**Kick-off: tunnel survey rover with camera arm**

After each blast, mines need photographs of the fresh rock before anyone may walk beneath it. We will build a remotely driven, wheeled rover with a camera arm for their survey crews, twelve a year.

It travels in a pickup bed. With the arm folded, keep it inside 1,350 x 900 x 1,100 mm and under 200 kg. It must drive at 0.8 m/s or more, climb a 1 in 7 decline, clear rocks 110 mm high and turn round between heaps 1.6 m apart. Roofs drip and dust hangs in the air, so the rating is IP54.

The arm is rated for 12 kg at full level reach, survey head included. It must lift the lens at least 1.75 m above the floor and look all the way round without moving the rover. Other heads will follow, so the tool face is ISO 9409-1-50-4-M6. The survey camera is given: its body is 80 x 96 x 76 mm. Mines already stock 19 x 7-8 tyres on rims with four studs on a 90 mm circle; use those.

The supply is 48 V and must sustain 2,900 W for 20 minutes. People need an emergency stop within reach on either side and another by radio, to ISO 13850. If power fails, wheels and arm must hold where they are, yet a dead rover must still be towable.

Aim for US$60,000 a unit in parts and labour, camera included. We are a sheet-metal and machining shop. There is no money for moulds or press tools, and two fitters build each rover.

## Design

**Turning round in 1.6 m**

The gap between heaps settles the running gear. With 480 mm tyres the wheelbase can't be much under 500 mm, and front wheels at 30° of lock would then run on a radius of about 1 m, a circle of 2 m. So the wheels don't steer; the rover turns by running its two sides apart. I set the wheelbase at 722 mm and the track at 580 mm. The envelope is 1,202 x 780 mm, and its diagonal is 1.43 m.

Skidding sets the torque, not the decline. At the 200 kg limit and a friction of 0.7, the tyres resist with 0.7 x 1,962 N x 0.361 m = 496 N m. Across the track that is 855 N a side, or 205 N m at the wheels. The 1 in 7 decline needs only 277 N in all, plus rolling drag.

One gearmotor for each wheel is the obvious layout. But the base has no springs, so it often stands on three wheels, and any one wheel may have to take its side's whole torque. Four motors of full size would cost two more gearmotors and drivers, and the price aim rules that out. I use one gearmotor a side, 149 N m at 60 rpm, with a 12-tooth double sprocket and two chains to 18-tooth wheel sprockets. That gives 223 N m a side, 40 rpm and 1.0 m/s. The chain pulls 223 / 0.0549 = 4.1 kN, a seventh of what a 12B chain bears.

Chains stretch. Instead of tensioning rollers, each axle slides in slots, 3 mm inward to close the chain and 11 mm outward for wear. A jack screw outside the hull pushes it, and six M8 screws clamp it. This also takes up the errors of a welded hull. At the motor's 300 N m peak the short chain pulls 8.2 kN, 113 mm from the outer bearing. With 53 mm between bearings, the inner one takes 8.2 x 113 / 53 = 17.5 kN, and about 19 with the wheel's load. NJ 206 roller bearings carry 36.5 kN static.

The hull is a folded 6 mm pan between 10 mm side plates, all 5052, which welds and folds well. The plates are thick because they hold the axle screws' threads. The motor brackets are 8 mm steel.

**Twelve kilograms at the end of the arm**

The shoulder stands 551 mm over the ground. Links of 595 and 571.5 mm, with 272 mm from the wrist to the head's axis, bring the lens to about 1.99 m. Stretched level, the flange is 1.32 m from the shoulder. The payload asks 12 x 9.81 x 1.32 = 155 N m there, and I estimate 123 for the links.

| Joint | Asked, N m | Rated, N m |
|---|---|---|
| J1, turning on a 1 in 7 slope | about 40, plus acceleration | 281 |
| J2 | 278 | 281 |
| J3 | 126 | 140 |
| J4 to J6 | up to about 26 | 31 |

Each rating is the lesser of the strain wave unit's continuous torque and what the motor gives through it. For J2 the motor would give 3.8 x 120 x 0.7 = 319 N m, so the reducer sets the limit. Crossed roller bearings in the reducers carry the links.

One joint size for J1 to J3 would save a set of pieces. But the large reducer and motor weigh 2.1 kg more than the medium ones, and at the elbow that adds 12 N m to J2, which has 3 to spare. So there are three sizes: two large joints, one medium, three small. Within a size all joints share their working pieces.

The links are 6061 tubes, 92 mm across at the upper arm and 72 at the forearm, with 3.5 mm walls. At 278 N m the upper arm sees 13 MPa, so the diameter is there for stiffness. The joint housings are hollow and branched, and the elbow is a hollow bend. Milling them from solid would waste most of the block, and die casting needs tools we can't pay for. They are sand cast in A356, and the seats are milled.

Cables outside the arm would snag as it turns round beside a mast. They run inside instead: each joint has a hollow rotor with a tube through it. The thickest harness is 9.2 mm across in a 14 mm bore. The boards' plugs lie flat under the rear cap, so a fitter opens one cap to reach them.

The mast carries seven lamps, the radio and the aerial. Its four posts stand on an arc round J1, and with the upper arm upright the shoulder passes them by 8 mm. The stop buttons and the aerial are nearer, about 4 mm by the layout. A hand there would be crushed by the turning shoulder. Both buttons must move out of its sweep, with the 100 mm that ISO 13854 asks for a hand, and a lockable switch must keep the arm still while anyone works at the mast or through the top hatch, part of which the shoulder also sweeps.

With no springs under it, I design brackets for 5 g. The nose, light hoods and joint caps are faceted or hollow shells in small numbers, so they are sintered in PA12 without moulds.

**Water out, battery in**

A 48 V, 30 Ah battery stores 1,440 Wh, which is 30 minutes at 2,900 W, and it may give 100 A, or 4.8 kW. It weighs 10.5 kg, too much to lift out past the arm. So it stands on a tray that closes the belly. Tray and battery are 138 mm high and the hull's floor is 145 over the ground, so they slide out under the standing rover.

The deck and both hatches sit on foam squeezed by a third until metal meets metal. A membrane vent behind the nose lets the hull breathe. Folded guards wall the chains off from the wiring, and the looms are tied down over them. What is plugged or changed in the field stands under the top hatch; sealed units stand behind it. The wheel drivers sit in boxes on the flanks.

Two stop buttons and a radio receiver feed a two-channel relay. It drops both contactors and the stop inputs of all drives. The brakes are spring-applied, so a power failure also sets them. For towing, a hand-held 24 V pack at the tail socket opens the wheel brakes.

The hull is welded first. Axles, side boxes, guards and shelf go in while its middle is empty, then the motors and chains, the chain covers and the units under the hatch. The deck follows with its mast built on, then the tray. The arm is built on the bench and set into its foot, and head and wheels come last.

**Against the brief**

- Size: met. It is 1,202 x 780 x 962 mm, the aerial being highest.
- Mass: about 175 kg by estimate; to be weighed.
- Speed and decline: met, 1.0 m/s, with torque to spare.
- Rocks: met. The tray is lowest, at 133 mm.
- Turning: met, 1.43 m.
- IP54: to be tested.
- Payload: missed by a little. With 12 kg at the flange's face J2 needs 278 of 281 N m. But the head's mass lies beyond the flange, and head plus 7.4 kg at the face ask 283. At full level reach that leaves 11.8 kg. The upper arm must be 50 mm shorter: that takes at least 12 x 9.81 x 0.05 = 5.9 N m off the 283 and leaves the lens at 1.94 m, but the folded arm must be laid out anew. The 4 N m then to spare rest on my estimate for the links, so J2's load must be measured on the first arm.
- Lens height: met, 1.99 m.
- View all round: to be tested. J1 turns a full circle with the upper arm upright, but gaps of about 4 mm must be measured on the first build.
- Tool face, camera and wheels: met.
- Supply: met on nominal capacity, 30 minutes.
- Stops to ISO 13850: fitted on both sides and by radio; to be tested once the buttons have moved.
- Holding and towing: to be tested. Spring brakes hold wheels and arm, and those of the wheels have a separate release.
- Cost: not costed. Two wheel drives instead of four, shared joints, sand castings and sintered shells serve it.

I accept some weak spots. Only software keeps the lowered arm off the mast and deck. Tensioning a chain means taking off a wheel and loosening six screws. Apart from the battery's leads, the looms have no service loops. The tray slides out with 7 mm to spare, less the tyres' sag, so it needs a flat floor and firm tyres, and its leads must first be unplugged through the top hatch. When its last screw comes out, over 10 kg can drop on the fitter's hands, so a device must be worked out that lets it down.

The model that follows doesn't have these changes yet. All of them hold up its release: three guard people's hands, and the shorter arm the brief's 12 kg.

design.py (build123d, millimetres) builds the pieces and their assembly, and ends with product, the parts list, where each made piece names the folder of its shop programs. Its other words: bodies: what moves as one, the first standing still; joins: how the copies of a body hold; joints: a tree, each at 0 in the pose drawn; couples: gears, screws, belts and cables; rolls: how it runs on the floor; cables: drawn only; order: each copy with the way it comes from, and how far; show: about six seconds of the product at work; along: threaded on before the wire is fixed; yearly: how many are made in a year; spec: the ratings, loads, sizes and flows of such a product; drives: what moves each axis; tools: tool points with their payload. Part 1 of 5:

FILE: design.py
"""Tunnel survey rover: a skid-steered, chain-driven base with a light mast and a six-axis camera arm."""

import math
from collections import defaultdict
from dataclasses import dataclass, replace
from contextlib import contextmanager

from build123d import *


# Wheels. Along an axle, z runs outward from the hull's side.
TYRE_D, TYRE_W, LUG_H, LUG_ROWS = 480, 180, 11, 22
WHEELBASE, TRACK, AXLE_Z = 722, 580, TYRE_D / 2
RIM_BEAD_R, RIM_LIP_R, RIM_W, RIM_T, RIM_DISC_T = 102, 114, 150, 2.5, 4
STUD_PCD, HUB_D, HUB_T, HUB_FACE, HUB_PILOT, HUB_NOSE, HUB_RECESS = 90, 114, 12, 117, 55, 45, 12  # 4 x 90 wheel, M10
CENTRE_D, CENTRE_T, CENTRE_BOSS, NUT_LOCK_SCREW = 140, 5, 54, 36
JOURNAL, BEARING_D, BEARING_W, INNER_BEARING, OUTER_BEARING = 30, 62, 16, -9, 44  # NJ 206
# At the motor's 300 N m peak a chain pulls 8.2 kN, and with its wheel's load the inner bearing takes 19 kN of its static 36.5.
AXLE_END, AXLE_COLLAR, AXLE_SPACER_D = 30, 36, 38
KEY_W, KEY_H, KEY_L, KEY_SUNK = 8, 7, 45, 4  # two DIN 6885 keys in each hub: 90 MPa when one wheel takes a side's 223 N m
SPROCKET_AT, SPROCKET_L, HUB_KEY_AT, END_WASHER = -20.5, 50, 84, (38, 6)
CARRIER_D, CARRIER_T, CARRIER_BODY, CARRIER_L, CARRIER_HOLE, CARRIER_SPIGOT = 164, 10, 78, 74, 76.4, 19
CARRIER_PCD, CARRIER_ANGLES = 138, (50, 90, 130, 230, 270, 310)
CARRIER_RING_R, FACE_GROOVE, CLIP_GROOVE, AXLE_SEAL, GREASE_SEAL = 57, (2.5, 1.55), (65, 2.15), (68, 8), (55, 7)
# Each axle unit slides in slots to tension its chain: 3 inward to close it, and 11 outward, which is 2% of wear on the long one
TAKE_UP, TAKE_UP_MIDDLE, JACK_BLOCK, JACK_AT, JACK_L, WASHER_T = 14, 4, (30, 16, 20), 92, 50, 1.6

# Chain drive: a side's 223 N m on one wheel pull 4.1 kN, a seventh of the chain's 28.9 kN
CHAIN_PITCH, CHAIN_ROLLER, CHAIN_H, CHAIN_GAP, CHAIN_W, TOOTH_W = 19.05, 12, 16, 11.7, 19.5, 11  # ISO 606 12B
CHAIN_PIN, JOINER, CHAINS_APART = (5.7, 22.7), 4.6, 31  # whichever way a connecting link faces, it is 3.7 or more from chain, wall and guard
MOTOR_TEETH, WHEEL_TEETH, SHORT_LINKS, LONG_LINKS, SPROCKET_HUB = 12, 18, 46, 60, 54
MOTOR_X, MOTOR_FACE, MOTOR_L, MOTOR_FRAME, MOTOR_PILOT, MOTOR_PCD, MOTOR_PLUG = 67, 94, 222, 115, 80, 100, (-66, -128)
BRACKET_T, BRACKET_R, BRACKET_W, BRACKET_TOE, BRACKET_HOLE_X, MOTOR_PAD = 8, 15, 120, 172, 49, (140, 56, 12)  # pad: middle, width, thickness
GUARD_X, GUARD_Y, GUARD_Z, GUARD_T, GUARD_R = (129, 433), (102, 172), (160, 309.5), 1.5, 2
GUARD_TAB, GUARD_TAB_X, GUARD_SCREW_Z, COVER_L, COVER_TAB_X = (30, 326), 125, 320, 290, 110  # tab: width, top

# Hull
HULL_Y, SIDE_T, PAN_T, PAN_R = 186, 10, 6, 9
FLOOR_Z, FRONT_X, REAR_X, TAIL_X = 145, 505, -445, -465
CHIN, SLOPE_Z, PAN_FLANGE = (37, 22), 338, 48
DECK_Z, DECK_T, DECK_REAR, DECK_NOSE = 408, 12, -385, (548, 100)
INNER_Y, RIM_Z, SOLE_Z = HULL_Y - SIDE_T, DECK_Z - DECK_T, FLOOR_Z + PAN_T
DECK_FOAM, DECK_GAP, LID_FOAM, LID_GAP, LID_SEAL = 4, 2.7, 3, 2, 6  # foam is squeezed by a third, until metal meets metal
LEDGE_Z, LEDGE_W, LEDGE_L = RIM_Z - DECK_GAP, 12, FRONT_X - DECK_REAR - 2 * PAN_FLANGE
CROSS_BAR, CROSS_BAR_TOP = (10, 25), 352
SHELF_X, SHELF_W, SHELF_T, SHELF_BAR, SHELF_BAR_XS, SHELF_SCREW_Y = (-414, -129), 200, 6, (15, 170, 40), (-294, -165), 70
SHELF_Z = SOLE_Z + SHELF_BAR[2] + SHELF_T
SIDE_SCREW_XS = [-365 + 140 * k for k in range(7)]
DECK_SCREWS = [(x, side * (HULL_Y - SIDE_T / 2)) for x in SIDE_SCREW_XS for side in (1, -1)]
HATCH_X, HATCH, HATCH_OPENING, HATCH_T, HATCH_PULL = -140, (404, 280), (358, 236), 3, (56, 36, 12)
HATCH_SCREWS = [(HATCH_X + i * (HATCH[0] / 2 - 8), k * (HATCH[1] / 2 - 8)) for i in (-1, 0, 1) for k in (-1, 0, 1) if i or k]
RAIL_Y, RAIL_L, RAIL_H, RAIL_FOOT, RAIL_T, RAIL_BEND, RAIL_SCREW_XS, RAIL_SCREW_Y = 175, 630, 55, 31, 3, 4, range(-280, 281, 140), 152
RAIL_SLOT_Z = (21, 39)
RAIL_SLOTS = [(-232, -178, -178, -218), (-156, -104, -120, -156), (-52, -24, -18, -78), (2, 34, 58, 2), (80, 132, 116, 80), (172, 218, 232, 156)]
BOX_L, BOX_H, BOX_Z, BOX_Y, BOX_T, BOX_STRIP, PILLAR_D = 176, 166, 266, 385, 2, 20, 12
PILLARS = [(i * (BOX_L / 2 - BOX_T - PILLAR_D / 2 - 0.5), k * (BOX_H / 2 - BOX_T - PILLAR_D / 2 - 0.5)) for i in (1, -1) for k in (1, 0, -1)]
BOX_DEPTH, DRIVER_Z, DRIVER_PORT = BOX_Y - HULL_Y - BOX_T, 245, (48, 326, 40)
DRIVER_LEADS = [(0, 8, 15), (4.5, -10.5, 6), (-4.5, -10.5, 6), (-12, -4, 6), (12, -4, 6)]  # motor, plus, return, CAN and stop
NOSE_LEADS = [(4, 3, 4), (-4, 3, 4), (0, -3, 4)]
VENT, VENT_PITCH, VENT_Z = (12, 10, 17, 8), 1.5, 360  # the hull breathes behind the fascia: thread, its length, head, its height

# Nose
FASCIA_WALL, FASCIA_TIP, FASCIA_Z = 3.5, 600, (241, 358, RIM_Z - 1)  # heights of its foot, waist and top
CHEEK, RIDGE_TOP, CREASE_Z = ((FRONT_X, 184), (584, 110), (FASCIA_TIP, 90)), (556, 112), 362
CHEEK_PANEL, CHEEK_SUNK, CHEEK_BEVEL = ((7, 251), (103, 274), (103, 356), (7, 356)), 8, 35  # corners: along the cheek, and height
CHEEK_LAMP_AT, CHEEK_LAMP_Z = 41, 314
FASCIA_SCREWS = [(side * 130, z) for side in (1, -1) for z in (272, 352)]
BAY_X, BAY_Y, BAY_Z, LINTEL_X = 570, 82, (285, 350), 578  # the camera's bay, between the two ridges
NOSE_CAMERA, NOSE_CAMERA_Z, NOSE_CAMERA_SCREW, NOSE_MARKER, NOSE_PORT = (128, 54, 24), 313, (52, 16), (42, -18, 16), (0, 330, 20)
BROW_BACK, BROW_THROAT, BROW_PEAK, BROW_LIP = DECK_NOSE[0] + 1, (558, 106, 398), (572, 100, 430), 6
BROW, BROW_SCREWS = (150, 32, 2), [(side * 40, 369) for side in (1, -1)]  # its window
PILOT_D = 3.9  # for tapping screws in nylon

# Tail
BUMPER_W, BUMPER_H, BUMPER_Z, BUMPER_DEPTH, BUMPER_T, SILL, TAIL_LAMP_D = 240, 84, 210, 18, 3, 12, 62
SOCKET, SOCKET_Z, SOCKET_SCREW_Y, BUTTON_Y, GUSSET_Y, GUSSET_T = (88, 64, 32), 298, 37, 95, 62, 4
TOW_Y, TOW_Z, TOW_PLATE, TOW_SCREW = 149, 255, (46, 150, 20), (13, 58)
REAR_POST_AT, REAR_POST, REAR_CAMERA = (-364, -130), (36, 50, 30), (38, 52, 24)

# Mast. Its posts stand on an arc round J1, 8 outside the shoulder's sweep.
POST, POST_CORE, POST_SLOT, POST_LIP, POST_ROOM = 30, 6.8, 8.2, 2.2, (16.5, 9)  # slot 8 profile
OUTER_POST, INNER_POST, MAST_FOOT, BAR_Z, BAR_T = (455, 125), (472, 72), (38, 20), 692, 4
POST_Z, HOOD_Z = DECK_Z + MAST_FOOT[1], BAR_Z + BAR_T
HOOD_X, HOOD_Y, HOOD_TOP, HOOD_WALL, HOOD_SCREW = (453, 507, 574), 110, 742, 3, (468, 38)  # x of its back, its chin's back, and its front
HOOD_BELT, HOOD_CHIN, HOOD_SPLAY, HOOD_TILT, HOOD_CORNER = 700, 680, 30, 37, 550
FLANK_TILT, HAUNCH, CHIN_TILTS = 68, (38, 115), (125, 110)  # of their normals, from upright; the haunch is also turned aft
CREST_X, CREST_TOP, CREST_TILT, CREST_FRONT_TILT = 504, 771, 35, 80
WING_X, WING_Y, WING_HALF = 477, (HOOD_Y + 0.5, 200, 240, 262), (31, 52, 33)  # root, chin's back, shoulder and tip; half widths but the chin's
WING_BELT, WING_CHIN, WING_RIDGE, WING_ROOT_Z, WING_SCREW = (688, 696), (245, 672), (214, 731), 716, (168, 28)
LAMP_D, LAMP_BODY, LAMP_DEPTH, LIGHT_PORT, HOOD_NOTCH = 46, 32, 12, (468, 20), (8, 15)  # port and notch for the lamps' lead
MIDDLE_LAMP, FRONT_LAMP, TOP_LAMP, WING_LAMP_Z = (546, 0, 727), (531, 74, 727), (480, 42, 756), 716
AERIAL, AERIAL_Z, AERIAL_TAPER, AERIAL_RAKE, AERIAL_HEEL = (29, 72, 334), 628, 3, 8, 28
AERIAL_PLATE_Z, AERIAL_PLATE_T, AERIAL_SCREW_Y = (630, 688), 5, 26.5
TIE_Z, TIE = 632, (3.6, 1.2)
PANEL_W, PANEL_Z, PANEL_SCREW_ZS, MAST_PLATE_T = 2 * INNER_POST[1] + POST, (432, 688), (532, 672), 3
RADIO, RADIO_Z, JUNCTION, JUNCTION_Z, MAST_BOX_SCREW = (152, 108, 38), 599, (148, 84, 34), 458, 25
RADIO_SOCKETS, RADIO_SOCKET_H, PLUG, PLUG_SPOUT = (-35, 0, 35), 26, (12, 8, 16, 28), (20, 14)  # plug: thread, its depth, diameter, length
MAST_LEADS = [(2, -4.5, 5), (2, 4.5, 5), (-5, 0, 3)]  # lamps, Ethernet and the radio stop's aerial
MAST_GLAND_X, MAST_LANE_X = 440, 468  # the mast's cables rise close behind its panel, where the shoulder passes them
STOP_AT, STOP_BOX, STOP_TILT, STOP_KNOB = (400, 163), (46, 46, 68), 30, (29, 12, 26)  # knob: diameter, underside and top
STOP_PORT_Y, STOP_SCREW_X = 152, 17
STOP_AERIAL_AT, STOP_AERIAL = (WING_X, -154), (12, 8, 40, 15)  # under the right wing, with the light base as its ground plane

# Electric units as length, width and height
TRAY_X, TRAY, TRAY_OPENING, TRAY_T, UNIT_TAB, TAB_T = 293, (326, 296), (298, 220), 10, 10, 5  # the tray is the belly hatch
NUT_BAR, NUT_BAR_Y, TRAY_SCREW_XS = (290, 20, 15), 136, (-129, -43, 43, 129)
TRAY_Z, TRAY_SCREWS = FLOOR_Z - LID_GAP, [(TRAY_X + x, side * NUT_BAR_Y) for x in TRAY_SCREW_XS for side in (1, -1)]
BATTERY, BATTERY_FOOT, BATTERY_HOLE, BATTERY_PLUG_X = (260, 192, 110), (40, 30, 10), (137, 60), -110
DRIVER, MAST_PORT_D, GROMMET_HOLE, RESISTOR, RESISTOR_X = (96, 120, 48), 14, 15, (40, 130, 20), 295
CONTROLLER, COMPUTER, SWITCH, RELAY, FUSE_BLOCK = (47, 170, 128), (55, 160, 110), (30, 76, 100), (23, 76, 100), (24, 110, 40)
CONVERTER, CONTACTOR, FUSE, DRAIN = (40, 76, 95), (46, 56, 62), (70, 150, 40), (428, 10, 8)  # drain: place, thread, length
# What is plugged, set or changed in the field stands under the top hatch; the sealed units stand behind it.
HATCH_UNITS = {"Arm controller": (CONTROLLER, [(-154, 0)]), "Computer": (COMPUTER, [(-209, 0)]), "Ethernet switch": (SWITCH, [(-255, 51)]),
               "Safety relay": (RELAY, [(-255, -51)]), "Fuse block": (FUSE_BLOCK, [(-294, 0)])}
SEALED_UNITS = {"Converter 24 V": (CONVERTER, [(-340, -51)]), "Converter 12 V": (CONVERTER, [(-340, 51)]),
                "Contactor": (CONTACTOR, [(-388, -48), (-388, 48)])}
UNITS = HATCH_UNITS | SEALED_UNITS


@dataclass(frozen=True)
class Plug:
    """A right-angle header on a joint's board with its latched plug, and the cores that leave it."""
    series: tuple  # name, pitch, width and height beyond the pitches, header's length, plug's length, pin 1 behind the header's mouth
    rows: int
    columns: int
    pegs: tuple  # places of the header's pegs across it
    cores: tuple  # each ring of cores in the bundle: count, outside of a core, ring's radius

    width = property(lambda p: (p.columns - 1) * p.series[1] + p.series[2])
    high = property(lambda p: p.rows * p.series[1] + p.series[3])
    bundle = property(lambda p: max(r + d / 2 for _, d, r in p.cores))
    bend = property(lambda p: max(r + 3.1 * d for _, d, r in p.cores))


# A harness has two cores each for plus and return, then CAN and both stop lines. On the bigger motors two leads share each phase
MEGA_FIT, MICRO_FIT, LATCH = ("Mega-Fit", 5.7, 6.35, 3.4, 14.8, 10, 15.9), ("Micro-Fit", 3, 7.15, 1.4, 9.9, 7.7, 8.9), 3.4
PLUG_HOLES, PEG_D = {MEGA_FIT: (1.8, 5.5, 7.3), MICRO_FIT: (1, 3, 4.32)}, 3  # a pin's hole, from row to row, and from pin 1 to the pegs
PLUGS = {"Arm harness plug": Plug(MEGA_FIT, 2, 4, (8.55, -8.55), ((4, 2.8, 2), (4, 2.2, 3.5))),  # 2.5 and 1.5 mm2; 34 A a pole
         "Wrist harness plug": Plug(MICRO_FIT, 2, 4, (2.35, -2.35), ((4, 1.6, 1.15), (4, 1.1, 1.9))),  # 0.75 and 0.25 mm2; 13 A a pole
         "Large motor plug": Plug(MEGA_FIT, 2, 3, (5.7, -5.7), ((6, 2.5, 2.5),)),  # 2 mm2; 34 A a phase
         "Medium motor plug": Plug(MICRO_FIT, 2, 3, (0,), ((6, 1.6, 1.6),)),  # 0.75 mm2; 14 A a phase
         "Small motor plug": Plug(MICRO_FIT, 1, 3, (0,), ((3, 1.6, 0.95),))}  # 0.75 mm2; 8.5 A


@dataclass(frozen=True)
class Drive:
    """One size of arm joint. z runs along its axis toward the output, x along its side port; the two cross at the origin."""
    name: str
    r: float  # barrel
    out: float  # output face
    top: float  # face of the cap
    band: float  # length of a socket's collar
    depth: float  # of a socket
    socket: float  # radius of a socket
    radial: tuple  # radial screws: count, thread, length
    flange: tuple  # reducer's flange: diameter, thickness, bolt circle, count, thread, screw length
    body: tuple  # reducer's body: diameter, depth under the seat, output face over the seat
    output: tuple  # reducer's output: diameter, bolt circle, count, thread, screw length
    inlet: tuple  # reducer's input: diameter, bolt circle, thread, screw length
    motor: tuple  # stator diameter, stack, end winding, stator bore, rotor bore
    bearing: tuple  # bore, outside, width
    spring: tuple  # its wave washer: outside, bore, sheet, working height
    stub: tuple  # the rotor's end: diameter, across its flats, seat of its encoder ring
    brake: tuple  # diameter, thickness, bolt circle, screw length
    tube_bearing: tuple  # between cable tube and rotor: bore, outside, width
    web: float
    wall: float
    posts: tuple  # standoffs: circle's radius, first angle, lower and upper length
    way: tuple  # cable slot in the port: width, sideways shift; lead hole in the web: radius, diameter
    leads: tuple  # port, motor and tube: the plug, the angle where its cores turn, its distance from the axis, and its side
    brake_lead: float  # angle
    cap_screw: int
    ratio: int

    tail = property(lambda j: -j.r - 2)
    nose = property(lambda j: j.out - 0.5)
    port = property(lambda j: j.r + 2 + j.band)
    band_r = property(lambda j: j.r - 2)
    band_seat = property(lambda j: max(j.band + 1, j.depth / 2 + 4.7))  # its shoulder clears the countersink of the radial screws
    seat = property(lambda j: j.out - j.body[2])
    seal = property(lambda j: j.seat + j.flange[1] + j.flange[4] + 0.5)
    shaft_top = property(lambda j: j.seat - j.body[1] - 7)
    stack_top = property(lambda j: j.shaft_top - 6.5)
    stack_foot = property(lambda j: j.stack_top - j.motor[1])
    web_top = property(lambda j: j.stack_foot - j.motor[2] - 1.5)
    floor = property(lambda j: j.web_top - j.web)
    board = property(lambda j: j.floor - j.posts[2])
    plate = property(lambda j: j.board - BOARD_T - j.posts[3])
    chamber = property(lambda j: j.r - j.wall)
    tube = property(lambda j: j.tube_bearing[0])
    tube_top = property(lambda j: j.out + j.depth / 2 - 1)
    tube_seat = property(lambda j: j.stack_foot + 1)
    pilot = property(lambda j: j.tube + 14)
    bearing_seat = property(lambda j: j.bearing[1] + BEARING_SLIP)
    seal_seat = property(lambda j: j.flange[0] + 1)
    bearing_at = property(lambda j: j.floor + j.spring[3])
    cord = property(lambda j: 1.5 if j.r > SMALL.r else 1)
    seam_ring = property(lambda j: 2 * (j.socket - SEAM_GLAND[j.cord][0]))
    hub_ring = property(lambda j: j.output[0] / 2 - 3)
    block_r = property(lambda j: j.chamber - HEAT_BLOCK[0])
    cap_ring = property(lambda j: 2 * (j.r - REBATE[0] - CAP_GLAND[0]))
    board_r = property(lambda j: min(j.chamber - 1, j.r - CAP_WALL - 0.5))
    band_bore = property(lambda j: 2 * j.band_r - 2)
    slot_end = property(lambda j: j.floor - j.way[0] / 2 - 0.5)


BOARD_T, CABLE_PLATE_T, READER, RING_T, ENCODER_GAP, BRAKE_HUB, TUBE_WALL = 1.6, 1, (6, 10, 2.6), 2.5, 0.4, (0.5, 8), 1.5
FIT, SOCKET_FIT, LEAD_IN = 0.04, 0.1, 0.5  # play on the diameter of pilots and bonded seats, and of spigots; chamfer of a bore's mouth
# Each encoder ring stops on shims, chosen after measuring to bring its gap within 0.05
SHIM_T, SHIM_RIM, READER_R = 1, 3, 6
FLATS_PLAY = 0.3  # across the rotor's flats, on which the brake's disc slides
SEAM_GLAND, SEAM_LAND = {1.5: (1.15, 2), 1: (0.75, 1.4)}, 1  # by cord: depth and width of the groove just inside each socket's mouth
HEAT_BLOCK, HEAT_SCREW_Y, GAP_PAD, BRIDGE_ANGLE = (12, 40, 28.8), 14, 1.5, 214  # under the bridges of J1 to J3
BEARING_SLIP = 0.02  # an outer ring slides into an H7 bore, so no force goes through the balls
REBATE, CAP_WALL, CAP_LIP, CAP_CORD, CAP_GLAND = (2, 5.3), 4.8, 5, 2, (1.5, 2.7)  # the cap's O-ring seals on the rebate's wall
CAP_SUNK = 0.6
BRAKE_PLUG, TEACH_PLUG = (10, 7.3), (20.5, 178)  # on the boards: the brake's from the rim, and its mated height; radius and angle
LARGE = Drive("Large", r=70, out=86, top=-94, band=12, depth=12, socket=63, radial=(12, 4, 12), flange=(135, 11, 125, 12, 5, 20),
              body=(114, 32.5, 25), output=(100, 72, 16, 6, 14), inlet=(54, 45, 4, 35), motor=(100, 25, 6, 75, 62), bearing=(25, 37, 7),
              spring=(36.6, 31, 0.4, 2), stub=(24.5, 22.5, 22), brake=(76, 19, 68, 25), tube_bearing=(17, 23, 4), web=10, wall=5,
              posts=(60, 0, 30, 30), way=(16, 24, 43, 9), brake_lead=100, cap_screw=10, ratio=120,
              leads=(("Arm harness plug", 22, 40, 1), ("Large motor plug", 135, 44, 1), ("Arm harness plug", 338, 38, -1)))
MEDIUM = Drive("Medium", r=56, out=80.5, top=-78, band=12, depth=12, socket=49.5, radial=(12, 4, 12), flange=(105, 9, 97, 12, 4, 16),
               body=(88, 27.5, 21), output=(75, 57, 12, 5, 14), inlet=(50, 43, 3, 25), motor=(85, 23, 5.5, 63, 51), bearing=(25, 37, 7),
               spring=LARGE.spring, stub=LARGE.stub, brake=(64, 19, 56, 25), tube_bearing=(17, 23, 4), web=10, wall=5,
               posts=(46, 60, 30, 20), way=(16, 0, 37, 7), brake_lead=100, cap_screw=10, ratio=120,
               leads=(("Arm harness plug", 0, 29.5, 1), ("Medium motor plug", 135, 35, 1), ("Wrist harness plug", 340, 30, -1)))
SMALL = Drive("Small", r=40, out=65, top=-61, band=8, depth=10, socket=34.5, radial=(12, 3, 8), flange=(75, 7, 68.5, 8, 3, 12),
              body=(62, 28.5, 20), output=(55, 40, 12, 3, 12), inlet=(32, 25, 2.5, 20), motor=(60, 10, 4.5, 43, 33), bearing=(17, 26, 5),
              spring=(25.6, 21.4, 0.3, 1.4), stub=(16.5, 15.5, 15), brake=(46, 12, 39, 16), tube_bearing=(12, 18, 4), web=8, wall=4,
              posts=(31, 60, 20, 14), way=(12, 0, 25.5, 5), brake_lead=38, cap_screw=10, ratio=100,
              leads=(("Wrist harness plug", 8, 23, -1), ("Small motor plug", 160, 21.5, -1), ("Wrist harness plug", 278, 23, -1)))
ROOT = replace(SMALL, name="Root", r=47, band=20, depth=20, socket=39.5, radial=(12, 5, 12))  # takes the elbow's bending into the forearm
WRIST = replace(SMALL, radial=(12, 3, 10))  # the forearm's far seam, whose screws reach into a ring
LAST = replace(SMALL, top=-68, cap_screw=16)  # the last joint's cap is deeper, for its two buttons

# Arm
ARM_X, SHOULDER_H, UPPER_ARM, FOREARM, ELBOW_OFFSET, FLANGE_FACE = 184, 143, 595, 571.5, 154, 104
FOOT_D, FOOT_T, FOOT_PCD, FOOT_BORE, FOOT_H, DECK_PORT, FOOT_RING_R = 188, 14, 165, 116, SHOULDER_H - LARGE.out, 20, 66
DOWEL_HOLE, DOWEL_SLOT = 6.05, 2  # one dowel places the foot in a reamed hole; the other only turns it, in a slot so much longer
ARM_SOCKET, ARM_PLUG = (26, 4), (18, 10, 24, 22)  # socket's flange; plug: thread, its depth, diameter, length
UPPER_ARM_D, UPPER_ARM_BORE, UPPER_ARM_FLARES = 92, 85, (70, 45)
FOREARM_D, FOREARM_BORE, FOREARM_FLARES, BEND_REACH, THREAD_RING = 72, 65, (45, 30), 96, (56, 12)
TOOL_D, TOOL_BOSS, TOOL_PCD, TOOL_RECESS, TOOL_PIN, TOOL_ROOM = 63, 6.5, 50, (31.5, 6.2), 6, (58, 22)  # ISO 9409-1-50-4-M6
POSE = (-18, -5.6, -15.4, 179, 3, 73)

# Head. z runs toward the lens, x toward the wrist.
HEAD_OFFSET, DRUM_D, DRUM_WALL, DRUM_Z, END_T, END_SPIGOT = 168, 200, 3, (-97, 97), 10, 8
DRUM_SEAT, ROD_D, ROD_R, RODS, ROD_SHORT = 195, 8, 86, 6, 0.3  # the rods are short, so that the plates clamp the drum
NECK_D, NECK_FLANGE, NECK_BORE, NECK_PCD = 38, 8, 14, 26
SADDLE, SADDLE_SCREW, CRADLE = (124, 56, 12), 50, (130, 20)
HEAD_ROLL, LENS_AT, LENS_D, WINDOW, WINDOW_RECESS, APERTURE = -24, (10, 20), 72, (60, 3), (78, 3), 52
CAMERA, STROBE_Z = (80, 96, 76), 78  # camera
STROBE_NUT, WHIP_NUT = (12, 15, 4), (6, 8, 2.5)  # thread, across flats, height
FINDER_AT, FINDER_EYE, FINDER_EYES, FINDER, FINDER_WINDOW = (-64, 0), 14, 32, (46, 22, 40), (18, 2)
NECK_RING_R, SEAL_WASHERS, SEAL_WASHER_T = 18.5, {4: (4.1, 7), 6: (6.7, 10)}, 1
GROOVE_ANGLE, HEAD_GROOVES = -40, [(6, -80, -42), (26, -80, -40), (42, -26, 22)]

# Screws: head diameter, head height, key
PITCH = {2.5: 0.45, 3: 0.5, 4: 0.7, 5: 0.8, 6: 1, 8: 1.25, 10: 1.5}
CLEAR = {2.5: 2.9, 3: 3.4, 4: 4.5, 5: 5.5, 6: 6.6, 8: 9, 10: 11}
COUNTERBORE = {2.5: 5.2, 3: 6.2, 4: 7.6, 5: 9.5, 6: 11, 8: 14.5}
SCREWS = {"Cap": ("ISO4762 M", {2.5: (4.5, 2.5, 2), 3: (5.5, 3, 2.5), 4: (7, 4, 3), 5: (8.5, 5, 4), 6: (10, 6, 5), 8: (13, 8, 6), 10: (16, 10, 8)}),
          "Button": ("ISO7380 M", {4: (7.6, 2.2, 2.5), 5: (9.5, 2.75, 3), 6: (10.5, 3.3, 4), 8: (14, 4.4, 5), 10: (17.5, 5.5, 6)}),
          "Sunk": ("ISO10642 M", {3: (6.72, 1.86, 2), 4: (8.96, 2.48, 2.5), 5: (11.2, 3.1, 3), 6: (13.44, 3.72, 4), 8: (17.92, 4.96, 5)}),
          "Tapping": ("TAPPING ", {4.8: (9.1, 4, 3)})}
SUNK_BY = 0.3
UP, DOWN = (Align.CENTER, Align.CENTER, Align.MIN), (Align.CENTER, Align.CENTER, Align.MAX)
FLIP = Rot(180, 0, 0)


# ---------------------------------------------------------------- sketches, patterns and holes

def frame(origin, z, x):
    return Plane(origin, x, z).location


def ring(radius, count, z=0, start=0):
    """Places on a bolt circle."""
    return [Rot(0, 0, start + 360 * k / count) * Pos(radius, 0, z) for k in range(count)]


def spokes(j, radius, base=Location()):
    """Places of the radial screws round a socket whose mouth is base; their z looks outward."""
    count = j.radial[0]
    return [base * place * Rot(0, 90, 0) for place in ring(radius, count, j.depth / 2, 180 / count)]


def flat(points, z=0):
    return [Pos(x, y, z) for x, y in points]


def outline(*corners):
    """A polygon. A third number chamfers that corner; a negative one rounds it."""
    points = [c[:2] for c in corners]
    area = sum(a[0] * b[1] - b[0] * a[1] for a, b in zip(points, points[1:] + points[:1]))
    with BuildSketch() as sketch:
        Polygon(*(points if area > 0 else points[::-1]), align=None)
        for x, y, size in (c for c in corners if len(c) == 3):
            corner = sketch.vertices().sort_by_distance((x, y, 0))[0]
            chamfer(corner, size) if size > 0 else fillet(corner, -size)
    return sketch.sketch


def section(*corners):
    """Half a section through a round piece, as radius and z."""
    return Plane.XZ * outline(*corners)


def strip(corners, t, r):
    """The section of a bent sheet; it lies to the left of the line through the corners."""
    points = [Vector(c) for c in corners]
    lefts = [(b - a).normalized().rotate(Axis.Z, 90) for a, b in zip(points, points[1:])]
    near, far = [], []
    for point, a, b in zip(points, lefts[:1] + lefts, lefts + lefts[-1:]):
        other, turn = point + (a + b) * (t / (1 + a.dot(b))), a.cross(b).Z
        radii = ((), ()) if abs(turn) < 1e-9 else ((-r - t,), (-r,)) if turn > 0 else ((-r,), (-r - t,))
        near.append((point.X, point.Y, *radii[0]))
        far.append((other.X, other.Y, *radii[1]))
    return outline(*near, *far[::-1])


def rod(d, z0, z1, mode=Mode.ADD):
    with Locations((0, 0, (z0 + z1) / 2)):
        Cylinder(d / 2, abs(z1 - z0), mode=mode)


def drill(places, d, depth, above=0):
    """Holes that go down from each place."""
    with Locations(*[place * Pos(0, 0, above) for place in places]):
        Cylinder(d / 2, depth + above, align=DOWN, mode=Mode.SUBTRACT)


def tap(places, thread, depth, above=0, runout=3):
    """Blind threads, with the core hole so many pitches deeper."""
    drill(places, thread, depth, above)
    drill(places, thread - PITCH[thread], depth + runout * PITCH[thread])


def counterbore(places, thread, depth, sunk):
    drill(places, CLEAR[thread], depth)
    drill(places, COUNTERBORE[thread], sunk)


def countersink(places, thread, depth):
    mouth = SCREWS["Sunk"][1][thread][0] / 2 + SUNK_BY
    drill(places, CLEAR[thread], depth)
    with Locations(*[place * Pos(0, 0, 0.5) * Rot(0, 0, 45) for place in places]):
        Cone(1, mouth + 0.5, mouth - 0.5, align=DOWN, mode=Mode.SUBTRACT)


def face_groove(r, z=0):
    """For an O-ring of 2 mm cord in a face that looks down."""
    near, far, floor = r - FACE_GROOVE[0] / 2, r + FACE_GROOVE[0] / 2, z + FACE_GROOVE[1]
    revolve(section((near, z), (far, z), (far, floor), (near, floor)), Axis.Z, mode=Mode.SUBTRACT)


def seam_groove(j, mouth):
    """For the O-ring on a hub or spigot. It lies nearer the mouth than the screws, so it passes no hole on its way in."""
    floor, far = j.seam_ring / 2, SEAM_LAND + SEAM_GLAND[j.cord][1]
    revolve(mouth * section((floor, SEAM_LAND), (j.socket, SEAM_LAND), (j.socket, far), (floor, far)), Axis(mouth), mode=Mode.SUBTRACT)


def socket(j, mouth):
    """The socket that takes a hub or a tube's end, with the seat of its band. The mouth's z looks into it."""
    seat = section((j.band_r, -10), (j.r + 8, -10), (j.r + 8, j.band_seat), (j.band_r, j.band_seat))
    bore = section((0, -10), (j.r, -10), (j.r, 0), (j.socket + 0.5, 0), (j.socket, 0.5), (j.socket, j.depth), (0, j.depth))
    for cut in (seat, bore):
        revolve(mouth * cut, Axis(mouth), mode=Mode.SUBTRACT)
    countersink(spokes(j, j.band_r, mouth), j.radial[1], j.band_r - j.socket + 1)


def facet(a, b, c):
    """A point and the outward normal of the plane through three corners, which run anticlockwise."""
    return a, (Vector(b) - Vector(a)).cross(Vector(c) - Vector(a))


def leaning(tilt, turn):
    """The direction that leans so far from upright toward +x, and is then turned toward +y."""
    return Vector(0, 0, 1).rotate(Axis.Y, tilt).rotate(Axis.Z, turn)


def both_sides(at, normal):
    """A place on a facet, and its mirror image in y. Their x is level."""
    (x, y, z), (a, b, c) = at, normal
    return [frame((x, side * y, z), (a, side * b, c), (-side * b, a, 0)) for side in ((1, -1) if y else (1,))]


def faceted(facets, inset=0):
    """The body inside a list of (point, outward normal), and inside their mirror images in y."""
    with BuildPart() as body:
        Box(3000, 3000, 3000)
        for (x, y, z), (a, b, c) in facets:
            for side in (1, -1) if abs(b) > 1e-9 else (1,):
                split(bisect_by=Plane((x, side * y, z), z_dir=(a, side * b, c)).offset(-inset), keep=Keep.BOTTOM)
    return body.part


# ---------------------------------------------------------------- hull

AXLES = [frame((i * WHEELBASE / 2, k * HULL_Y, AXLE_Z), (0, k, 0), (1, 0, 0)) for k in (1, -1) for i in (1, -1)]
SIDES = [Rot(0, 0, 0), Rot(0, 0, 180)]
TAIL = frame((REAR_X, 0, 0), (-1, 0, 0), (0, -1, 0))  # the rear wall's outside: x across, y up
BOW = frame((FRONT_X, 0, 0), (1, 0, 0), (0, 1, 0))  # the front wall's outside
TOW_HOLES = [(i * TOW_SCREW[0], k * TOW_SCREW[1]) for i in (1, -1) for k in (1, -1)]
TOW_SCREWS = [(side * TOW_Y + x, TOW_Z + y) for side in (1, -1) for x, y in TOW_HOLES]
CARRIER_SCREWS = [tuple(Vector(CARRIER_PCD / 2, 0).rotate(Axis.Z, angle))[:2] for angle in CARRIER_ANGLES]
PAD_SCREWS = [(i * BRACKET_HOLE_X, k * 16) for i in (1, -1) for k in (1, -1)]
SHELF_SCREWS = [(x, side * SHELF_SCREW_Y) for x in SHELF_BAR_XS for side in (1, -1)]
GUARD_SCREW_XS = [end * x for end in (1, -1) for x in (COVER_TAB_X, sum(GUARD_X) / 2 - GUARD_TAB_X, sum(GUARD_X) / 2 + GUARD_TAB_X)]


def tabs(size):
    """The two screws of an electric unit."""
    return [(0, side * (size[1] + UNIT_TAB) / 2) for side in (1, -1)]


def unit_screws(units):
    return [(x, y + v) for size, places in units.values() for x, y in places for _, v in tabs(size)]


def make_side_plate():
    with BuildPart() as plate:
        extrude(outline((TAIL_X, FLOOR_Z, -4), (FRONT_X - CHIN[0], FLOOR_Z), (FRONT_X, FLOOR_Z + CHIN[1]), (FRONT_X, RIM_Z), (TAIL_X, RIM_Z, -4)),
                SIDE_T)
        axles = flat([(side * (WHEELBASE / 2 + TAKE_UP_MIDDLE), AXLE_Z) for side in (1, -1)])
        with BuildSketch():
            with Locations(*axles):
                SlotCenterToCenter(TAKE_UP, CARRIER_HOLE)
        extrude(amount=SIDE_T, mode=Mode.SUBTRACT)
        drill([axle * place for axle in axles for place in flat(CARRIER_SCREWS, SIDE_T)], 8, SIDE_T)
        drill(flat([(x, BOX_Z + y) for x, y in PILLARS], SIDE_T), CLEAR[6], SIDE_T)
        drill(flat([(y, DRIVER_Z) for _, y in tabs(DRIVER)], SIDE_T), 4, SIDE_T)  # wheel driver
        drill([Pos(*DRIVER_PORT[:2], SIDE_T)], DRIVER_PORT[2], SIDE_T)  # its cables
        drill(flat([(x, GUARD_SCREW_Z) for x in GUARD_SCREW_XS], SIDE_T), 5, SIDE_T)  # chain guards
        tap([Pos(x, RIM_Z, SIDE_T / 2) * Rot(-90, 0, 0) for x in SIDE_SCREW_XS], 5, 15)
    return plate.part


def make_hull_pan():
    skin = [(DECK_REAR + PAN_FLANGE, LEDGE_Z), (DECK_REAR, LEDGE_Z), (REAR_X, SLOPE_Z), (REAR_X, FLOOR_Z), (FRONT_X - CHIN[0], FLOOR_Z),
            (FRONT_X, FLOOR_Z + CHIN[1]), (FRONT_X, LEDGE_Z), (FRONT_X - PAN_FLANGE, LEDGE_Z)]
    with BuildPart() as pan:
        extrude(Plane.XZ * strip(skin, PAN_T, PAN_R), INNER_Y, both=True)
        with BuildSketch(Plane.XY.offset(FLOOR_Z)):  # belly hatch
            with Locations((TRAY_X, 0)):
                RectangleRounded(*TRAY_OPENING, 10)
        extrude(amount=PAN_T, mode=Mode.SUBTRACT)
        drill(flat(TRAY_SCREWS, SOLE_Z), CLEAR[6], PAN_T)
        drill([BOW * place for place in flat(FASCIA_SCREWS)], CLEAR[5], PAN_T)
        drill([BOW * Pos(*NOSE_PORT[:2])], NOSE_PORT[2], PAN_T)
        drill([BOW * Pos(0, VENT_Z)], VENT[0], PAN_T)  # M12 x 1.5
        drill([TAIL * place for place in flat(TOW_SCREWS)], 6, PAN_T)
        drill([TAIL * Pos(side * BUTTON_Y, SOCKET_Z) for side in (1, -1)], 16, PAN_T)  # M16 x 1
        drill([TAIL * Pos(side * SOCKET_SCREW_Y, SOCKET_Z) for side in (1, -1)], 4, PAN_T)
        drill([TAIL * Pos(0, SOCKET_Z)], 24, PAN_T)
        drill(flat([REAR_POST_AT], LEDGE_Z), GROMMET_HOLE, PAN_T)
        drill([TAIL * Pos(0, BUMPER_Z)], GROMMET_HOLE, PAN_T)
    return pan.part


def make_cross_bar():  # ties the side plates, and carries the fuse box under the top hatch
    with BuildPart() as bar:
        Box(CROSS_BAR[0], 2 * INNER_Y, CROSS_BAR[1], align=DOWN)
        tap(flat(tabs(FUSE)), 4, 9)
    return bar.part


def make_jack_block():  # its screw pushes an axle unit outward, and holds it against the chain
    with BuildPart() as block:
        Box(*JACK_BLOCK, align=UP)
        drill([Pos(0, 0, JACK_BLOCK[2])], 8, JACK_BLOCK[2])
    return block.part


def make_motor_pad():
    with BuildPart() as pad:
        with BuildSketch():
            RectangleRounded(BRACKET_W, MOTOR_PAD[1], 3)
        extrude(amount=MOTOR_PAD[2])
        drill(flat(PAD_SCREWS, MOTOR_PAD[2]), 8, MOTOR_PAD[2])
    return pad.part


def make_floor_bar():  # holds the shelf clear of the bilge, and leads its heat into the floor
    with BuildPart() as bar:
        Box(*SHELF_BAR, align=UP)
        tap(flat([(0, SHELF_SCREW_Y), (0, -SHELF_SCREW_Y)], SHELF_BAR[2]), 5, 12)
    return bar.part


def make_shelf():  # carries the electric units
    with BuildPart() as shelf:
        with BuildSketch():
            with Locations((sum(SHELF_X) / 2, 0)):
                RectangleRounded(SHELF_X[1] - SHELF_X[0], SHELF_W, 4)
        extrude(amount=SHELF_T)
        countersink(flat(SHELF_SCREWS, SHELF_T), 5, SHELF_T)
        drill(flat(unit_screws(UNITS), SHELF_T), 4, SHELF_T)
    return shelf.part


def make_nut_bar():  # welded all round over the belly hatch's screw holes
    with BuildPart() as bar:
        Box(*NUT_BAR, align=UP)
        tap([Pos(x, 0) * FLIP for x in TRAY_SCREW_XS], 6, 9)
    return bar.part


def make_ledge():  # carries the deck's gasket
    with BuildPart() as ledge:
        Box(LEDGE_L, LEDGE_W, PAN_T, align=DOWN)
    return ledge.part


def make_tail_sill():
    with BuildPart() as sill:
        Box(SILL, 2 * INNER_Y, SILL, align=UP)
    return sill.part


def make_bumper():
    h = BUMPER_H / 2
    with BuildPart() as bumper:
        extrude(Plane.YZ * strip([(h, 0), (h, BUMPER_DEPTH), (-h, BUMPER_DEPTH), (-h, 0)], BUMPER_T, BUMPER_T + 1), BUMPER_W / 2, both=True)
        drill([Pos(0, 0, BUMPER_DEPTH)], LAMP_BODY + 0.4, BUMPER_T)
    return bumper.part


def make_gusset():
    with BuildPart() as gusset:
        foot = SOCKET_Z - SOCKET[1] / 2
        extrude(outline((REAR_X, foot), (REAR_X, SLOPE_Z), (DECK_REAR - 7, LEDGE_Z - 7 * (LEDGE_Z - SLOPE_Z) / (DECK_REAR - REAR_X)),
                        (DECK_REAR - 16, LEDGE_Z - 2, -3),
                        (REAR_X - 14, SLOPE_Z + 4, -8), (REAR_X - 14, foot, -3)), GUSSET_T)
    return gusset.part


def make_tow_plate():
    with BuildPart() as plate:
        with BuildSketch():
            RectangleRounded(*TOW_PLATE[:2], 4)
        extrude(amount=TOW_PLATE[2])
        drill(flat(TOW_HOLES, TOW_PLATE[2]), CLEAR[6], TOW_PLATE[2])
        drill([Pos(0, 0, TOW_PLATE[2])], 10, TOW_PLATE[2])
    return plate.part


RAIL_SCREWS = [(x, side * RAIL_SCREW_Y) for x in RAIL_SCREW_XS for side in (1, -1)]
POSTS = [(x, side * y) for x, y in (OUTER_POST, INNER_POST) for side in (1, -1)]
FOOT = Pos(ARM_X, 0, DECK_Z)
STOPS = [Pos(STOP_AT[0], 0, DECK_Z) * side * Pos(0, STOP_AT[1]) for side in SIDES[::-1]]  # each leans outward
STOP_HOLES = [(side * STOP_SCREW_X, STOP_PORT_Y - STOP_AT[1]) for side in (1, -1)]
STOP_PORTS = [(STOP_AT[0], side * STOP_PORT_Y) for side in (-1, 1)]
STOP_SCREWS = [(x + u, y) for x, y in STOP_PORTS for u, _ in STOP_HOLES]
REAR_POST_SCREWS = [(0, 17), (0, -17)]


def make_deck():
    with BuildPart() as deck:
        with BuildSketch(Plane.XY.offset(-DECK_T)):
            half = [(DECK_REAR, HULL_Y, -5), (FRONT_X, HULL_Y, -5), (*DECK_NOSE, -8)]
            add(outline(*half, *[(x, -y, r) for x, y, r in half[::-1]]))
            with Locations((HATCH_X, 0)):
                RectangleRounded(*HATCH_OPENING, 10, mode=Mode.SUBTRACT)
        extrude(amount=DECK_T)
        drill(flat(DECK_SCREWS), CLEAR[5], DECK_T)
        tap(flat(HATCH_SCREWS + RAIL_SCREWS), 5, 8.2, runout=2)
        drill([Pos(ARM_X, 0) * place for place in ring(FOOT_PCD / 2, 4, 0, 45)], 8, DECK_T)
        drill([Pos(ARM_X, 0) * place for place in ring(FOOT_PCD / 2, 2, 0, 90)], 6, 9)  # reamed for dowels
        drill([Pos(ARM_X, 0)], DECK_PORT, DECK_T)  # M20 x 1.5 for the arm's socket
        countersink([place * FLIP for place in flat(POSTS, -DECK_T)], 8, DECK_T)
        drill([Pos(MAST_GLAND_X, 0)], 20, DECK_T)  # M20 x 1.5
        countersink([place * FLIP for place in flat(STOP_SCREWS, -DECK_T)], 4, DECK_T)
        drill([Pos(*REAR_POST_AT) * place for place in flat(REAR_POST_SCREWS)], 4, DECK_T)
        drill(flat([*STOP_PORTS, REAR_POST_AT]), GROMMET_HOLE, DECK_T)  # cables
        tap([Pos(RESISTOR_X, y, -DECK_T) * FLIP for _, y in tabs(RESISTOR)], 4, 8)
    return deck.part


def make_deck_gasket():
    with BuildPart() as gasket:
        with BuildSketch():
            with Locations(((DECK_REAR + FRONT_X) / 2, 0)):
                RectangleRounded(LEDGE_L + 2 * (PAN_FLANGE - PAN_R - PAN_T) + 4, 2 * INNER_Y - 1, 3)
                RectangleRounded(LEDGE_L + 4, 2 * (INNER_Y - LEDGE_W) + 1, 8, mode=Mode.SUBTRACT)
        extrude(amount=DECK_FOAM)
        drill(flat([REAR_POST_AT], DECK_FOAM), 9, DECK_FOAM)
    return gasket.part


def make_lid(x, size, t, screws, thread):
    with BuildPart() as lid:
        with BuildSketch():
            with Locations((x, 0)):
                RectangleRounded(*size, 12)
        extrude(amount=t)
        drill(flat(screws, t), CLEAR[thread], t)
    return lid.part


def grown(x, opening, by):
    with BuildSketch() as sketch:
        with Locations((x, 0)):
            RectangleRounded(opening[0] + 2 * by, opening[1] + 2 * by, 10 + by)
    return sketch.sketch


def make_lid_gasket(x, opening):
    with BuildPart() as gasket:
        extrude(grown(x, opening, LID_SEAL), LID_FOAM)
        extrude(grown(x, opening, 0), LID_FOAM, mode=Mode.SUBTRACT)
    return gasket.part


def make_lid_frame(x, size, opening, screws, thread):  # lies round the gasket and takes the screws' force
    with BuildPart() as spacer:
        add(make_lid(x, size, LID_GAP, screws, thread))
        extrude(grown(x, opening, LID_SEAL + 1), LID_GAP, mode=Mode.SUBTRACT)
    return spacer.part


def make_hatch():
    with BuildPart() as hatch:
        add(make_lid(HATCH_X, HATCH, HATCH_T, HATCH_SCREWS, 5))
        with BuildSketch():
            with Locations((HATCH_X, 0)):
                RectangleRounded(HATCH_PULL[0] - 7.5, HATCH_PULL[1] - 7.5, 3)
        extrude(amount=HATCH_T, mode=Mode.SUBTRACT)
    return hatch.part


def make_hatch_frame():
    return make_lid_frame(HATCH_X, HATCH, HATCH_OPENING, HATCH_SCREWS, 5)


def make_hatch_gasket():
    return make_lid_gasket(HATCH_X, HATCH_OPENING)


def make_tray_frame():
    return make_lid_frame(TRAY_X, TRAY, TRAY_OPENING, TRAY_SCREWS, 6)


def make_tray_gasket():
    return make_lid_gasket(TRAY_X, TRAY_OPENING)


def make_rail():
    low, high = RAIL_SLOT_Z
    with BuildPart() as rail:
        extrude(Plane.YZ * strip([(0, RAIL_H), (0, 0), (RAIL_FOOT, 0)], RAIL_T, RAIL_BEND), RAIL_L / 2, both=True)
        fillet(rail.edges().filter_by(Axis.Y).group_by(Axis.Z)[-1], 20)
        for a, b, c, d in RAIL_SLOTS:
            extrude(Plane.XZ * outline((a, low, -2), (b, low, -2), (c, high, -2), (d, high, -2)), -RAIL_T, mode=Mode.SUBTRACT)
        drill(flat([(x, RAIL_Y - RAIL_SCREW_Y) for x in RAIL_SCREW_XS], RAIL_T), CLEAR[5], RAIL_T)
    return rail.part


def make_side_box_half():
    x, y = BOX_L / 2, BOX_H / 2
    with BuildPart() as half:
        extrude(strip([(-x, y - BOX_T), (-x, -y), (x, -y)], BOX_T, BOX_T), BOX_DEPTH)
    return half.part


def make_side_box_face():
    with BuildPart() as face:
        with BuildSketch():
            RectangleRounded(BOX_L, BOX_H, 3)
        extrude(amount=BOX_T)
        drill(flat(PILLARS, BOX_T), CLEAR[5], BOX_T)
    return face.part

def make_side_box_strip():
    with BuildPart() as edge:
        with BuildSketch():
            with Locations(((BOX_STRIP - BOX_L) / 2, 0)):
                RectangleRounded(BOX_STRIP, BOX_H, 3)
        extrude(amount=BOX_T)
        drill(flat(PILLARS[3:], BOX_T), CLEAR[5], BOX_T)
    return edge.part


def make_box_pillar():
    with BuildPart() as pillar:
        rod(PILLAR_D, 0, BOX_DEPTH)
        tap([FLIP], 6, 13)
        tap([Pos(0, 0, BOX_DEPTH)], 5, 12)
    return pillar.part


# ---------------------------------------------------------------- nose

CHEEK_WAY = (Vector(CHEEK[1]) - Vector(CHEEK[0])).normalized()
CHEEK_OUT = CHEEK_WAY.rotate(Axis.Z, 90)
CHEEK_FACE = frame((*CHEEK[0], 0), CHEEK_OUT, -CHEEK_WAY)  # the left one: x runs aft, y up
CHEEK_LAMP = (CHEEK_FACE * Pos(-CHEEK_LAMP_AT, CHEEK_LAMP_Z, -CHEEK_SUNK)).position
CHEEK_LAMPS = both_sides(CHEEK_LAMP, CHEEK_OUT)
BROW_FOOT, BROW_NECK = Vector(LINTEL_X - 1, 0, FASCIA_Z[1]), Vector(BROW_THROAT[0], 0, BROW_THROAT[2])
BROW_PLACE = frame((BROW_FOOT + BROW_NECK) / 2, (BROW_NECK - BROW_FOOT).rotate(Axis.Y, 90), (0, 1, 0))
BROW_SEAT = frame((BROW_BACK, 0, 0), (1, 0, 0), (0, 1, 0))
NOSE_SEAT = frame((BAY_X, 0, NOSE_CAMERA_Z), (1, 0, 0), (0, 1, 0))
NOSE_SCREWS = [(side * NOSE_CAMERA_SCREW[0], NOSE_CAMERA_SCREW[1]) for side in (1, -1)]


def brow_outline(play=0):
    """As seen from ahead."""
    half = [(BAY_Y - play, FASCIA_Z[1]), (BROW_THROAT[1] - play, BROW_THROAT[2]), BROW_PEAK[1:]]
    return outline(*half, *[(-y, z) for y, z in half[::-1]])


def nose_recesses(wall=0):
    """The camera's bay, the brow's seat and both cheek panels, with so much wall round them."""
    (sill, lintel), reach = BAY_Z, FASCIA_TIP - FRONT_X
    with BuildPart() as recesses:
        with BuildSketch(Plane(CHEEK_FACE)):
            add(outline(*[(-along, z) for along, z in CHEEK_PANEL]))
            if wall:
                offset(amount=wall, kind=Kind.INTERSECTION)
        extrude(amount=-CHEEK_SUNK - wall, taper=CHEEK_BEVEL)
        mirror(about=Plane.XZ)
        for x, top in ((BAY_X, lintel), (LINTEL_X, FASCIA_Z[1])):
            with Locations((x - wall, 0, sill - wall)):
                Box(reach, 2 * (BAY_Y + wall), top - sill + 2 * wall, align=(Align.MIN, Align.CENTER, Align.MIN))
        with BuildSketch(Plane(BROW_SEAT).offset(-wall)):
            add(brow_outline())
            if wall:
                offset(amount=wall, kind=Kind.INTERSECTION)
        extrude(amount=reach)
    return recesses.part


def make_fascia():
    low, waist, top = FASCIA_Z
    corner = (Vector(CHEEK[2]) - Vector(CHEEK[1])).rotate(Axis.Z, 90)
    facets = [((FASCIA_TIP, 0, 0), (1, 0, 0)), ((*CHEEK[0], 0), CHEEK_OUT), ((*CHEEK[1], 0), corner), ((0, 0, top), (0, 0, 1)),
              ((FRONT_X, 0, low), (1, 0, -3)), ((FASCIA_TIP, 0, BAY_Z[0] - 4), (1, 0, -1)),  # underside, and the sill's bevel
              ((FASCIA_TIP, 0, waist), (top - waist, 0, FASCIA_TIP - RIDGE_TOP[0])),  # ridges
              facet((*CHEEK[0], top), (*RIDGE_TOP, top), (*CHEEK[1], CREASE_Z))]  # over the crease
    whole = faceted([((FRONT_X, 0, 0), (-1, 0, 0)), *facets])
    with BuildPart() as hollow:
        add(faceted([((FRONT_X - 10, 0, 0), (-1, 0, 0)), *facets], FASCIA_WALL))
        add(nose_recesses(FASCIA_WALL), mode=Mode.SUBTRACT)
        drill([BOW * place * FLIP for place in flat(FASCIA_SCREWS)], 14, FASCIA_TIP - FRONT_X)  # bosses
        drill([NOSE_SEAT * place for place in flat(NOSE_SCREWS)], 12, 14)
    with BuildPart() as fascia:
        add(whole)
        add(hollow.part, mode=Mode.SUBTRACT)
        add(nose_recesses(), mode=Mode.SUBTRACT)
        drill(CHEEK_LAMPS, LAMP_BODY + 0.4, LAMP_DEPTH + 1)
        drill([BOW * place * FLIP for place in flat(FASCIA_SCREWS)], PILOT_D, 19)
        drill([NOSE_SEAT * place for place in flat(NOSE_SCREWS)], PILOT_D, 14)
        drill([BROW_SEAT * place for place in flat(BROW_SCREWS)], CLEAR[5], FASCIA_WALL)
        drill([NOSE_SEAT], 12, FASCIA_WALL)
    return fascia.part


def make_brow():
    """It rises between the fascia's ridges and past the deck's edge, to a peak that keeps drips off its window."""
    (throat_x, _, throat_z), (peak_x, _, peak_z), waist = BROW_THROAT, BROW_PEAK, FASCIA_Z[1]
    side = outline((BROW_BACK, waist), (BROW_FOOT.X, waist), (throat_x, throat_z, -4), (peak_x, peak_z - BROW_LIP), (peak_x, peak_z, -1.5),
                   (throat_x, peak_z, -1.5), (BROW_BACK, DECK_Z))
    with BuildPart() as brow:
        extrude(BROW_SEAT * brow_outline(0.4), LINTEL_X - BROW_BACK)
        extrude(Plane.XZ * side, HULL_Y, both=True, mode=Mode.INTERSECT)
        with BuildSketch(Plane(BROW_PLACE)):
            RectangleRounded(BROW[0] + 1, BROW[1] + 1, 2.5)
        extrude(amount=-BROW[2], mode=Mode.SUBTRACT)
        drill([BROW_SEAT * place * FLIP for place in flat(BROW_SCREWS)], PILOT_D, 15)
    return brow.part


def make_brow_window():
    with BuildPart() as window:
        with BuildSketch():
            RectangleRounded(*BROW[:2], 2)
        extrude(amount=BROW[2])
    return window.part


# ---------------------------------------------------------------- axles and wheels

HUB_AT = OUTER_BEARING + BEARING_W
KEYS = (SPROCKET_AT - SPROCKET_L / 2, HUB_KEY_AT)
AXLE_TOP = HUB_FACE + RIM_DISC_T - HUB_RECESS


def keyways(depth):
    Box(AXLE_END + 2 * (KEY_H - KEY_SUNK + 0.3), KEY_W, depth, mode=Mode.SUBTRACT)


def key_seats(z):
    return [frame((side * (AXLE_END / 2 - KEY_SUNK), 0, z), (side, 0, 0), (0, 0, 1)) for side in (1, -1)]


def key_outline():
    with BuildSketch() as sketch:
        SlotOverall(KEY_L, KEY_W)
    return sketch.sketch


def make_axle():
    end, journal, low, high = AXLE_END / 2 - 0.015, JOURNAL / 2 + 0.005, SPROCKET_AT - SPROCKET_L + 0.5, AXLE_TOP - 0.5
    with BuildPart() as axle:
        revolve(section((0, low), (end, low, 1), (end, INNER_BEARING - 1), (journal, INNER_BEARING), (journal, INNER_BEARING + BEARING_W),
                        (AXLE_COLLAR / 2, INNER_BEARING + BEARING_W), (AXLE_COLLAR / 2, OUTER_BEARING), (journal, OUTER_BEARING),
                        (journal, HUB_AT - 1), (end, HUB_AT), (end, high, 1), (0, high)), Axis.Z)
        tap([Pos(0, 0, high), Pos(0, 0, low) * FLIP], 8, 22)
        for seat in (seat for z in KEYS for seat in key_seats(z)):
            extrude(seat * key_outline(), KEY_H, mode=Mode.SUBTRACT)
    return axle.part


def make_axle_spacer():  # between sprocket and inner bearing; the grease seal runs on it
    return make_sleeve(AXLE_END + 0.2, AXLE_SPACER_D, INNER_BEARING - SPROCKET_AT)


def make_axle_housing():
    spigot, bore, (groove_d, groove_w) = CARRIER_HOLE / 2 - 0.2, (BEARING_D + BEARING_SLIP) / 2, CLIP_GROOVE
    seal, seal_at, throat = AXLE_SEAL[0] / 2, CARRIER_L - AXLE_SEAL[1], GREASE_SEAL[0] / 2
    with BuildPart() as housing:
        revolve(section((throat, -CARRIER_SPIGOT, 0.8), (spigot, -CARRIER_SPIGOT, 1), (spigot, 0), (CARRIER_D / 2, 0, 0.5),
                        (CARRIER_D / 2, CARRIER_T, 1), (CARRIER_BODY / 2, CARRIER_T, -6), (CARRIER_BODY / 2, CARRIER_L, 1), (seal, CARRIER_L, 0.8),
                        (seal, seal_at), (bore, seal_at, 0.8), (bore, INNER_BEARING), (throat, INNER_BEARING)), Axis.Z)
        rod(groove_d, HUB_AT, HUB_AT + groove_w, Mode.SUBTRACT)  # DIN 472 circlip
        face_groove(CARRIER_RING_R)
        with BuildSketch():
            with Locations(*CARRIER_SCREWS):
                SlotCenterToCenter(TAKE_UP, CLEAR[8])
        extrude(amount=CARRIER_T, mode=Mode.SUBTRACT)
    return housing.part


def make_wheel_hub():
    bore, back, top, recess = AXLE_END / 2, HUB_FACE - HUB_T, HUB_FACE + RIM_DISC_T - 0.2, END_WASHER[0] / 2 + 1
    with BuildPart() as hub:
        revolve(section((bore, HUB_AT, 0.5), (20, HUB_AT), (20, HUB_AT + 3), (HUB_NOSE / 2, HUB_AT + 3, 1), (HUB_NOSE / 2, back, -5),
                        (HUB_D / 2, back, 1),
                        (HUB_D / 2, HUB_FACE, 1), (HUB_PILOT / 2 - 0.1, HUB_FACE), (HUB_PILOT / 2 - 0.1, top, 0.8), (recess, top), (recess, AXLE_TOP),
                        (bore, AXLE_TOP)), Axis.Z)
        keyways(2 * HUB_FACE)
        drill(ring(STUD_PCD / 2, 4, HUB_FACE, 45), 10, HUB_T)
    return hub.part


def make_end_washer():
    with BuildPart() as washer:
        rod(END_WASHER[0], 0, END_WASHER[1])
        countersink([Pos(0, 0, END_WASHER[1])], 8, END_WASHER[1])
    return washer.part


def make_centre_plate():
    with BuildPart() as plate:
        revolve(section((0, 0), (CENTRE_D / 2, 0), (CENTRE_D / 2, CENTRE_T, 1), (CENTRE_BOSS / 2, CENTRE_T), (CENTRE_BOSS / 2, CENTRE_T + 7, -5),
                        (0, CENTRE_T + 7)), Axis.Z)
        drill(ring(STUD_PCD / 2, 4, CENTRE_T, 45), CLEAR[10], CENTRE_T)
        drill(ring(NUT_LOCK_SCREW, 2, CENTRE_T, 90), 4, CENTRE_T)
    return plate.part


def make_nut_guard():
    at = STUD_PCD / 2 * math.sqrt(0.5)
    with BuildPart() as guard:
        with BuildSketch():
            half = [(at + 15, -at + 6), (CENTRE_BOSS / 2 + 5, 0, -4), (at + 15, at - 6), (at - 6, at + 14), (0, at + 10, -20)]
            add(outline(*half, (-at + 6, at + 14), *[(-c[0], -c[1], *c[2:]) for c in half], (at - 6, -at - 14)))
            Circle(CENTRE_BOSS / 2 + 0.5, mode=Mode.SUBTRACT)
        extrude(amount=4)
        with Locations(*ring(STUD_PCD / 2, 4, 0, 45)):
            Cylinder(16, 11, align=UP)
        chamfer(guard.faces().group_by(Axis.Z)[-1].edges(), 1.5)
        drill(ring(STUD_PCD / 2, 4, 11, 45), 25, 11)
        drill(ring(NUT_LOCK_SCREW, 2, 4, 90), CLEAR[4], 4)
    return guard.part


def make_rim():
    """A pressed steel 8 x 5.5 rim; z = 0 is the tyre's middle."""
    w, t, well, disc = RIM_W / 2, RIM_T, RIM_BEAD_R - 12, HUB_FACE + HULL_Y - TRACK / 2
    skin = [(RIM_LIP_R, w), (RIM_LIP_R, w - 5), (RIM_BEAD_R, w - 5), (RIM_BEAD_R, w - 30), (well, w - 42)]
    inside = [(well - t, w - 41, -6), (RIM_BEAD_R - t, w - 29, -4), (RIM_BEAD_R - t, w - 2, -4), (RIM_LIP_R - 5, w - 2), (RIM_LIP_R - 4, w)]
    edge = inside + skin
    with BuildPart() as rim:
        revolve(section(*edge, *[(c[0], -c[1], *c[2:]) for c in edge[::-1]]), Axis.Z)
        revolve(section((HUB_PILOT / 2, disc), (74, disc), (well - 1, disc - 14), (well - 1, disc - 8), (76, disc + RIM_DISC_T),
                        (HUB_PILOT / 2, disc + RIM_DISC_T)), Axis.Z)
        drill(ring(STUD_PCD / 2, 4, disc + RIM_DISC_T, 45), CLEAR[10], RIM_DISC_T)
        with Locations(frame((well - 0.5, 0, disc + 5), (-1, 0, 2), (0, 1, 0))):  # valve
            Cylinder(4, 30, align=UP)
    return rim.part
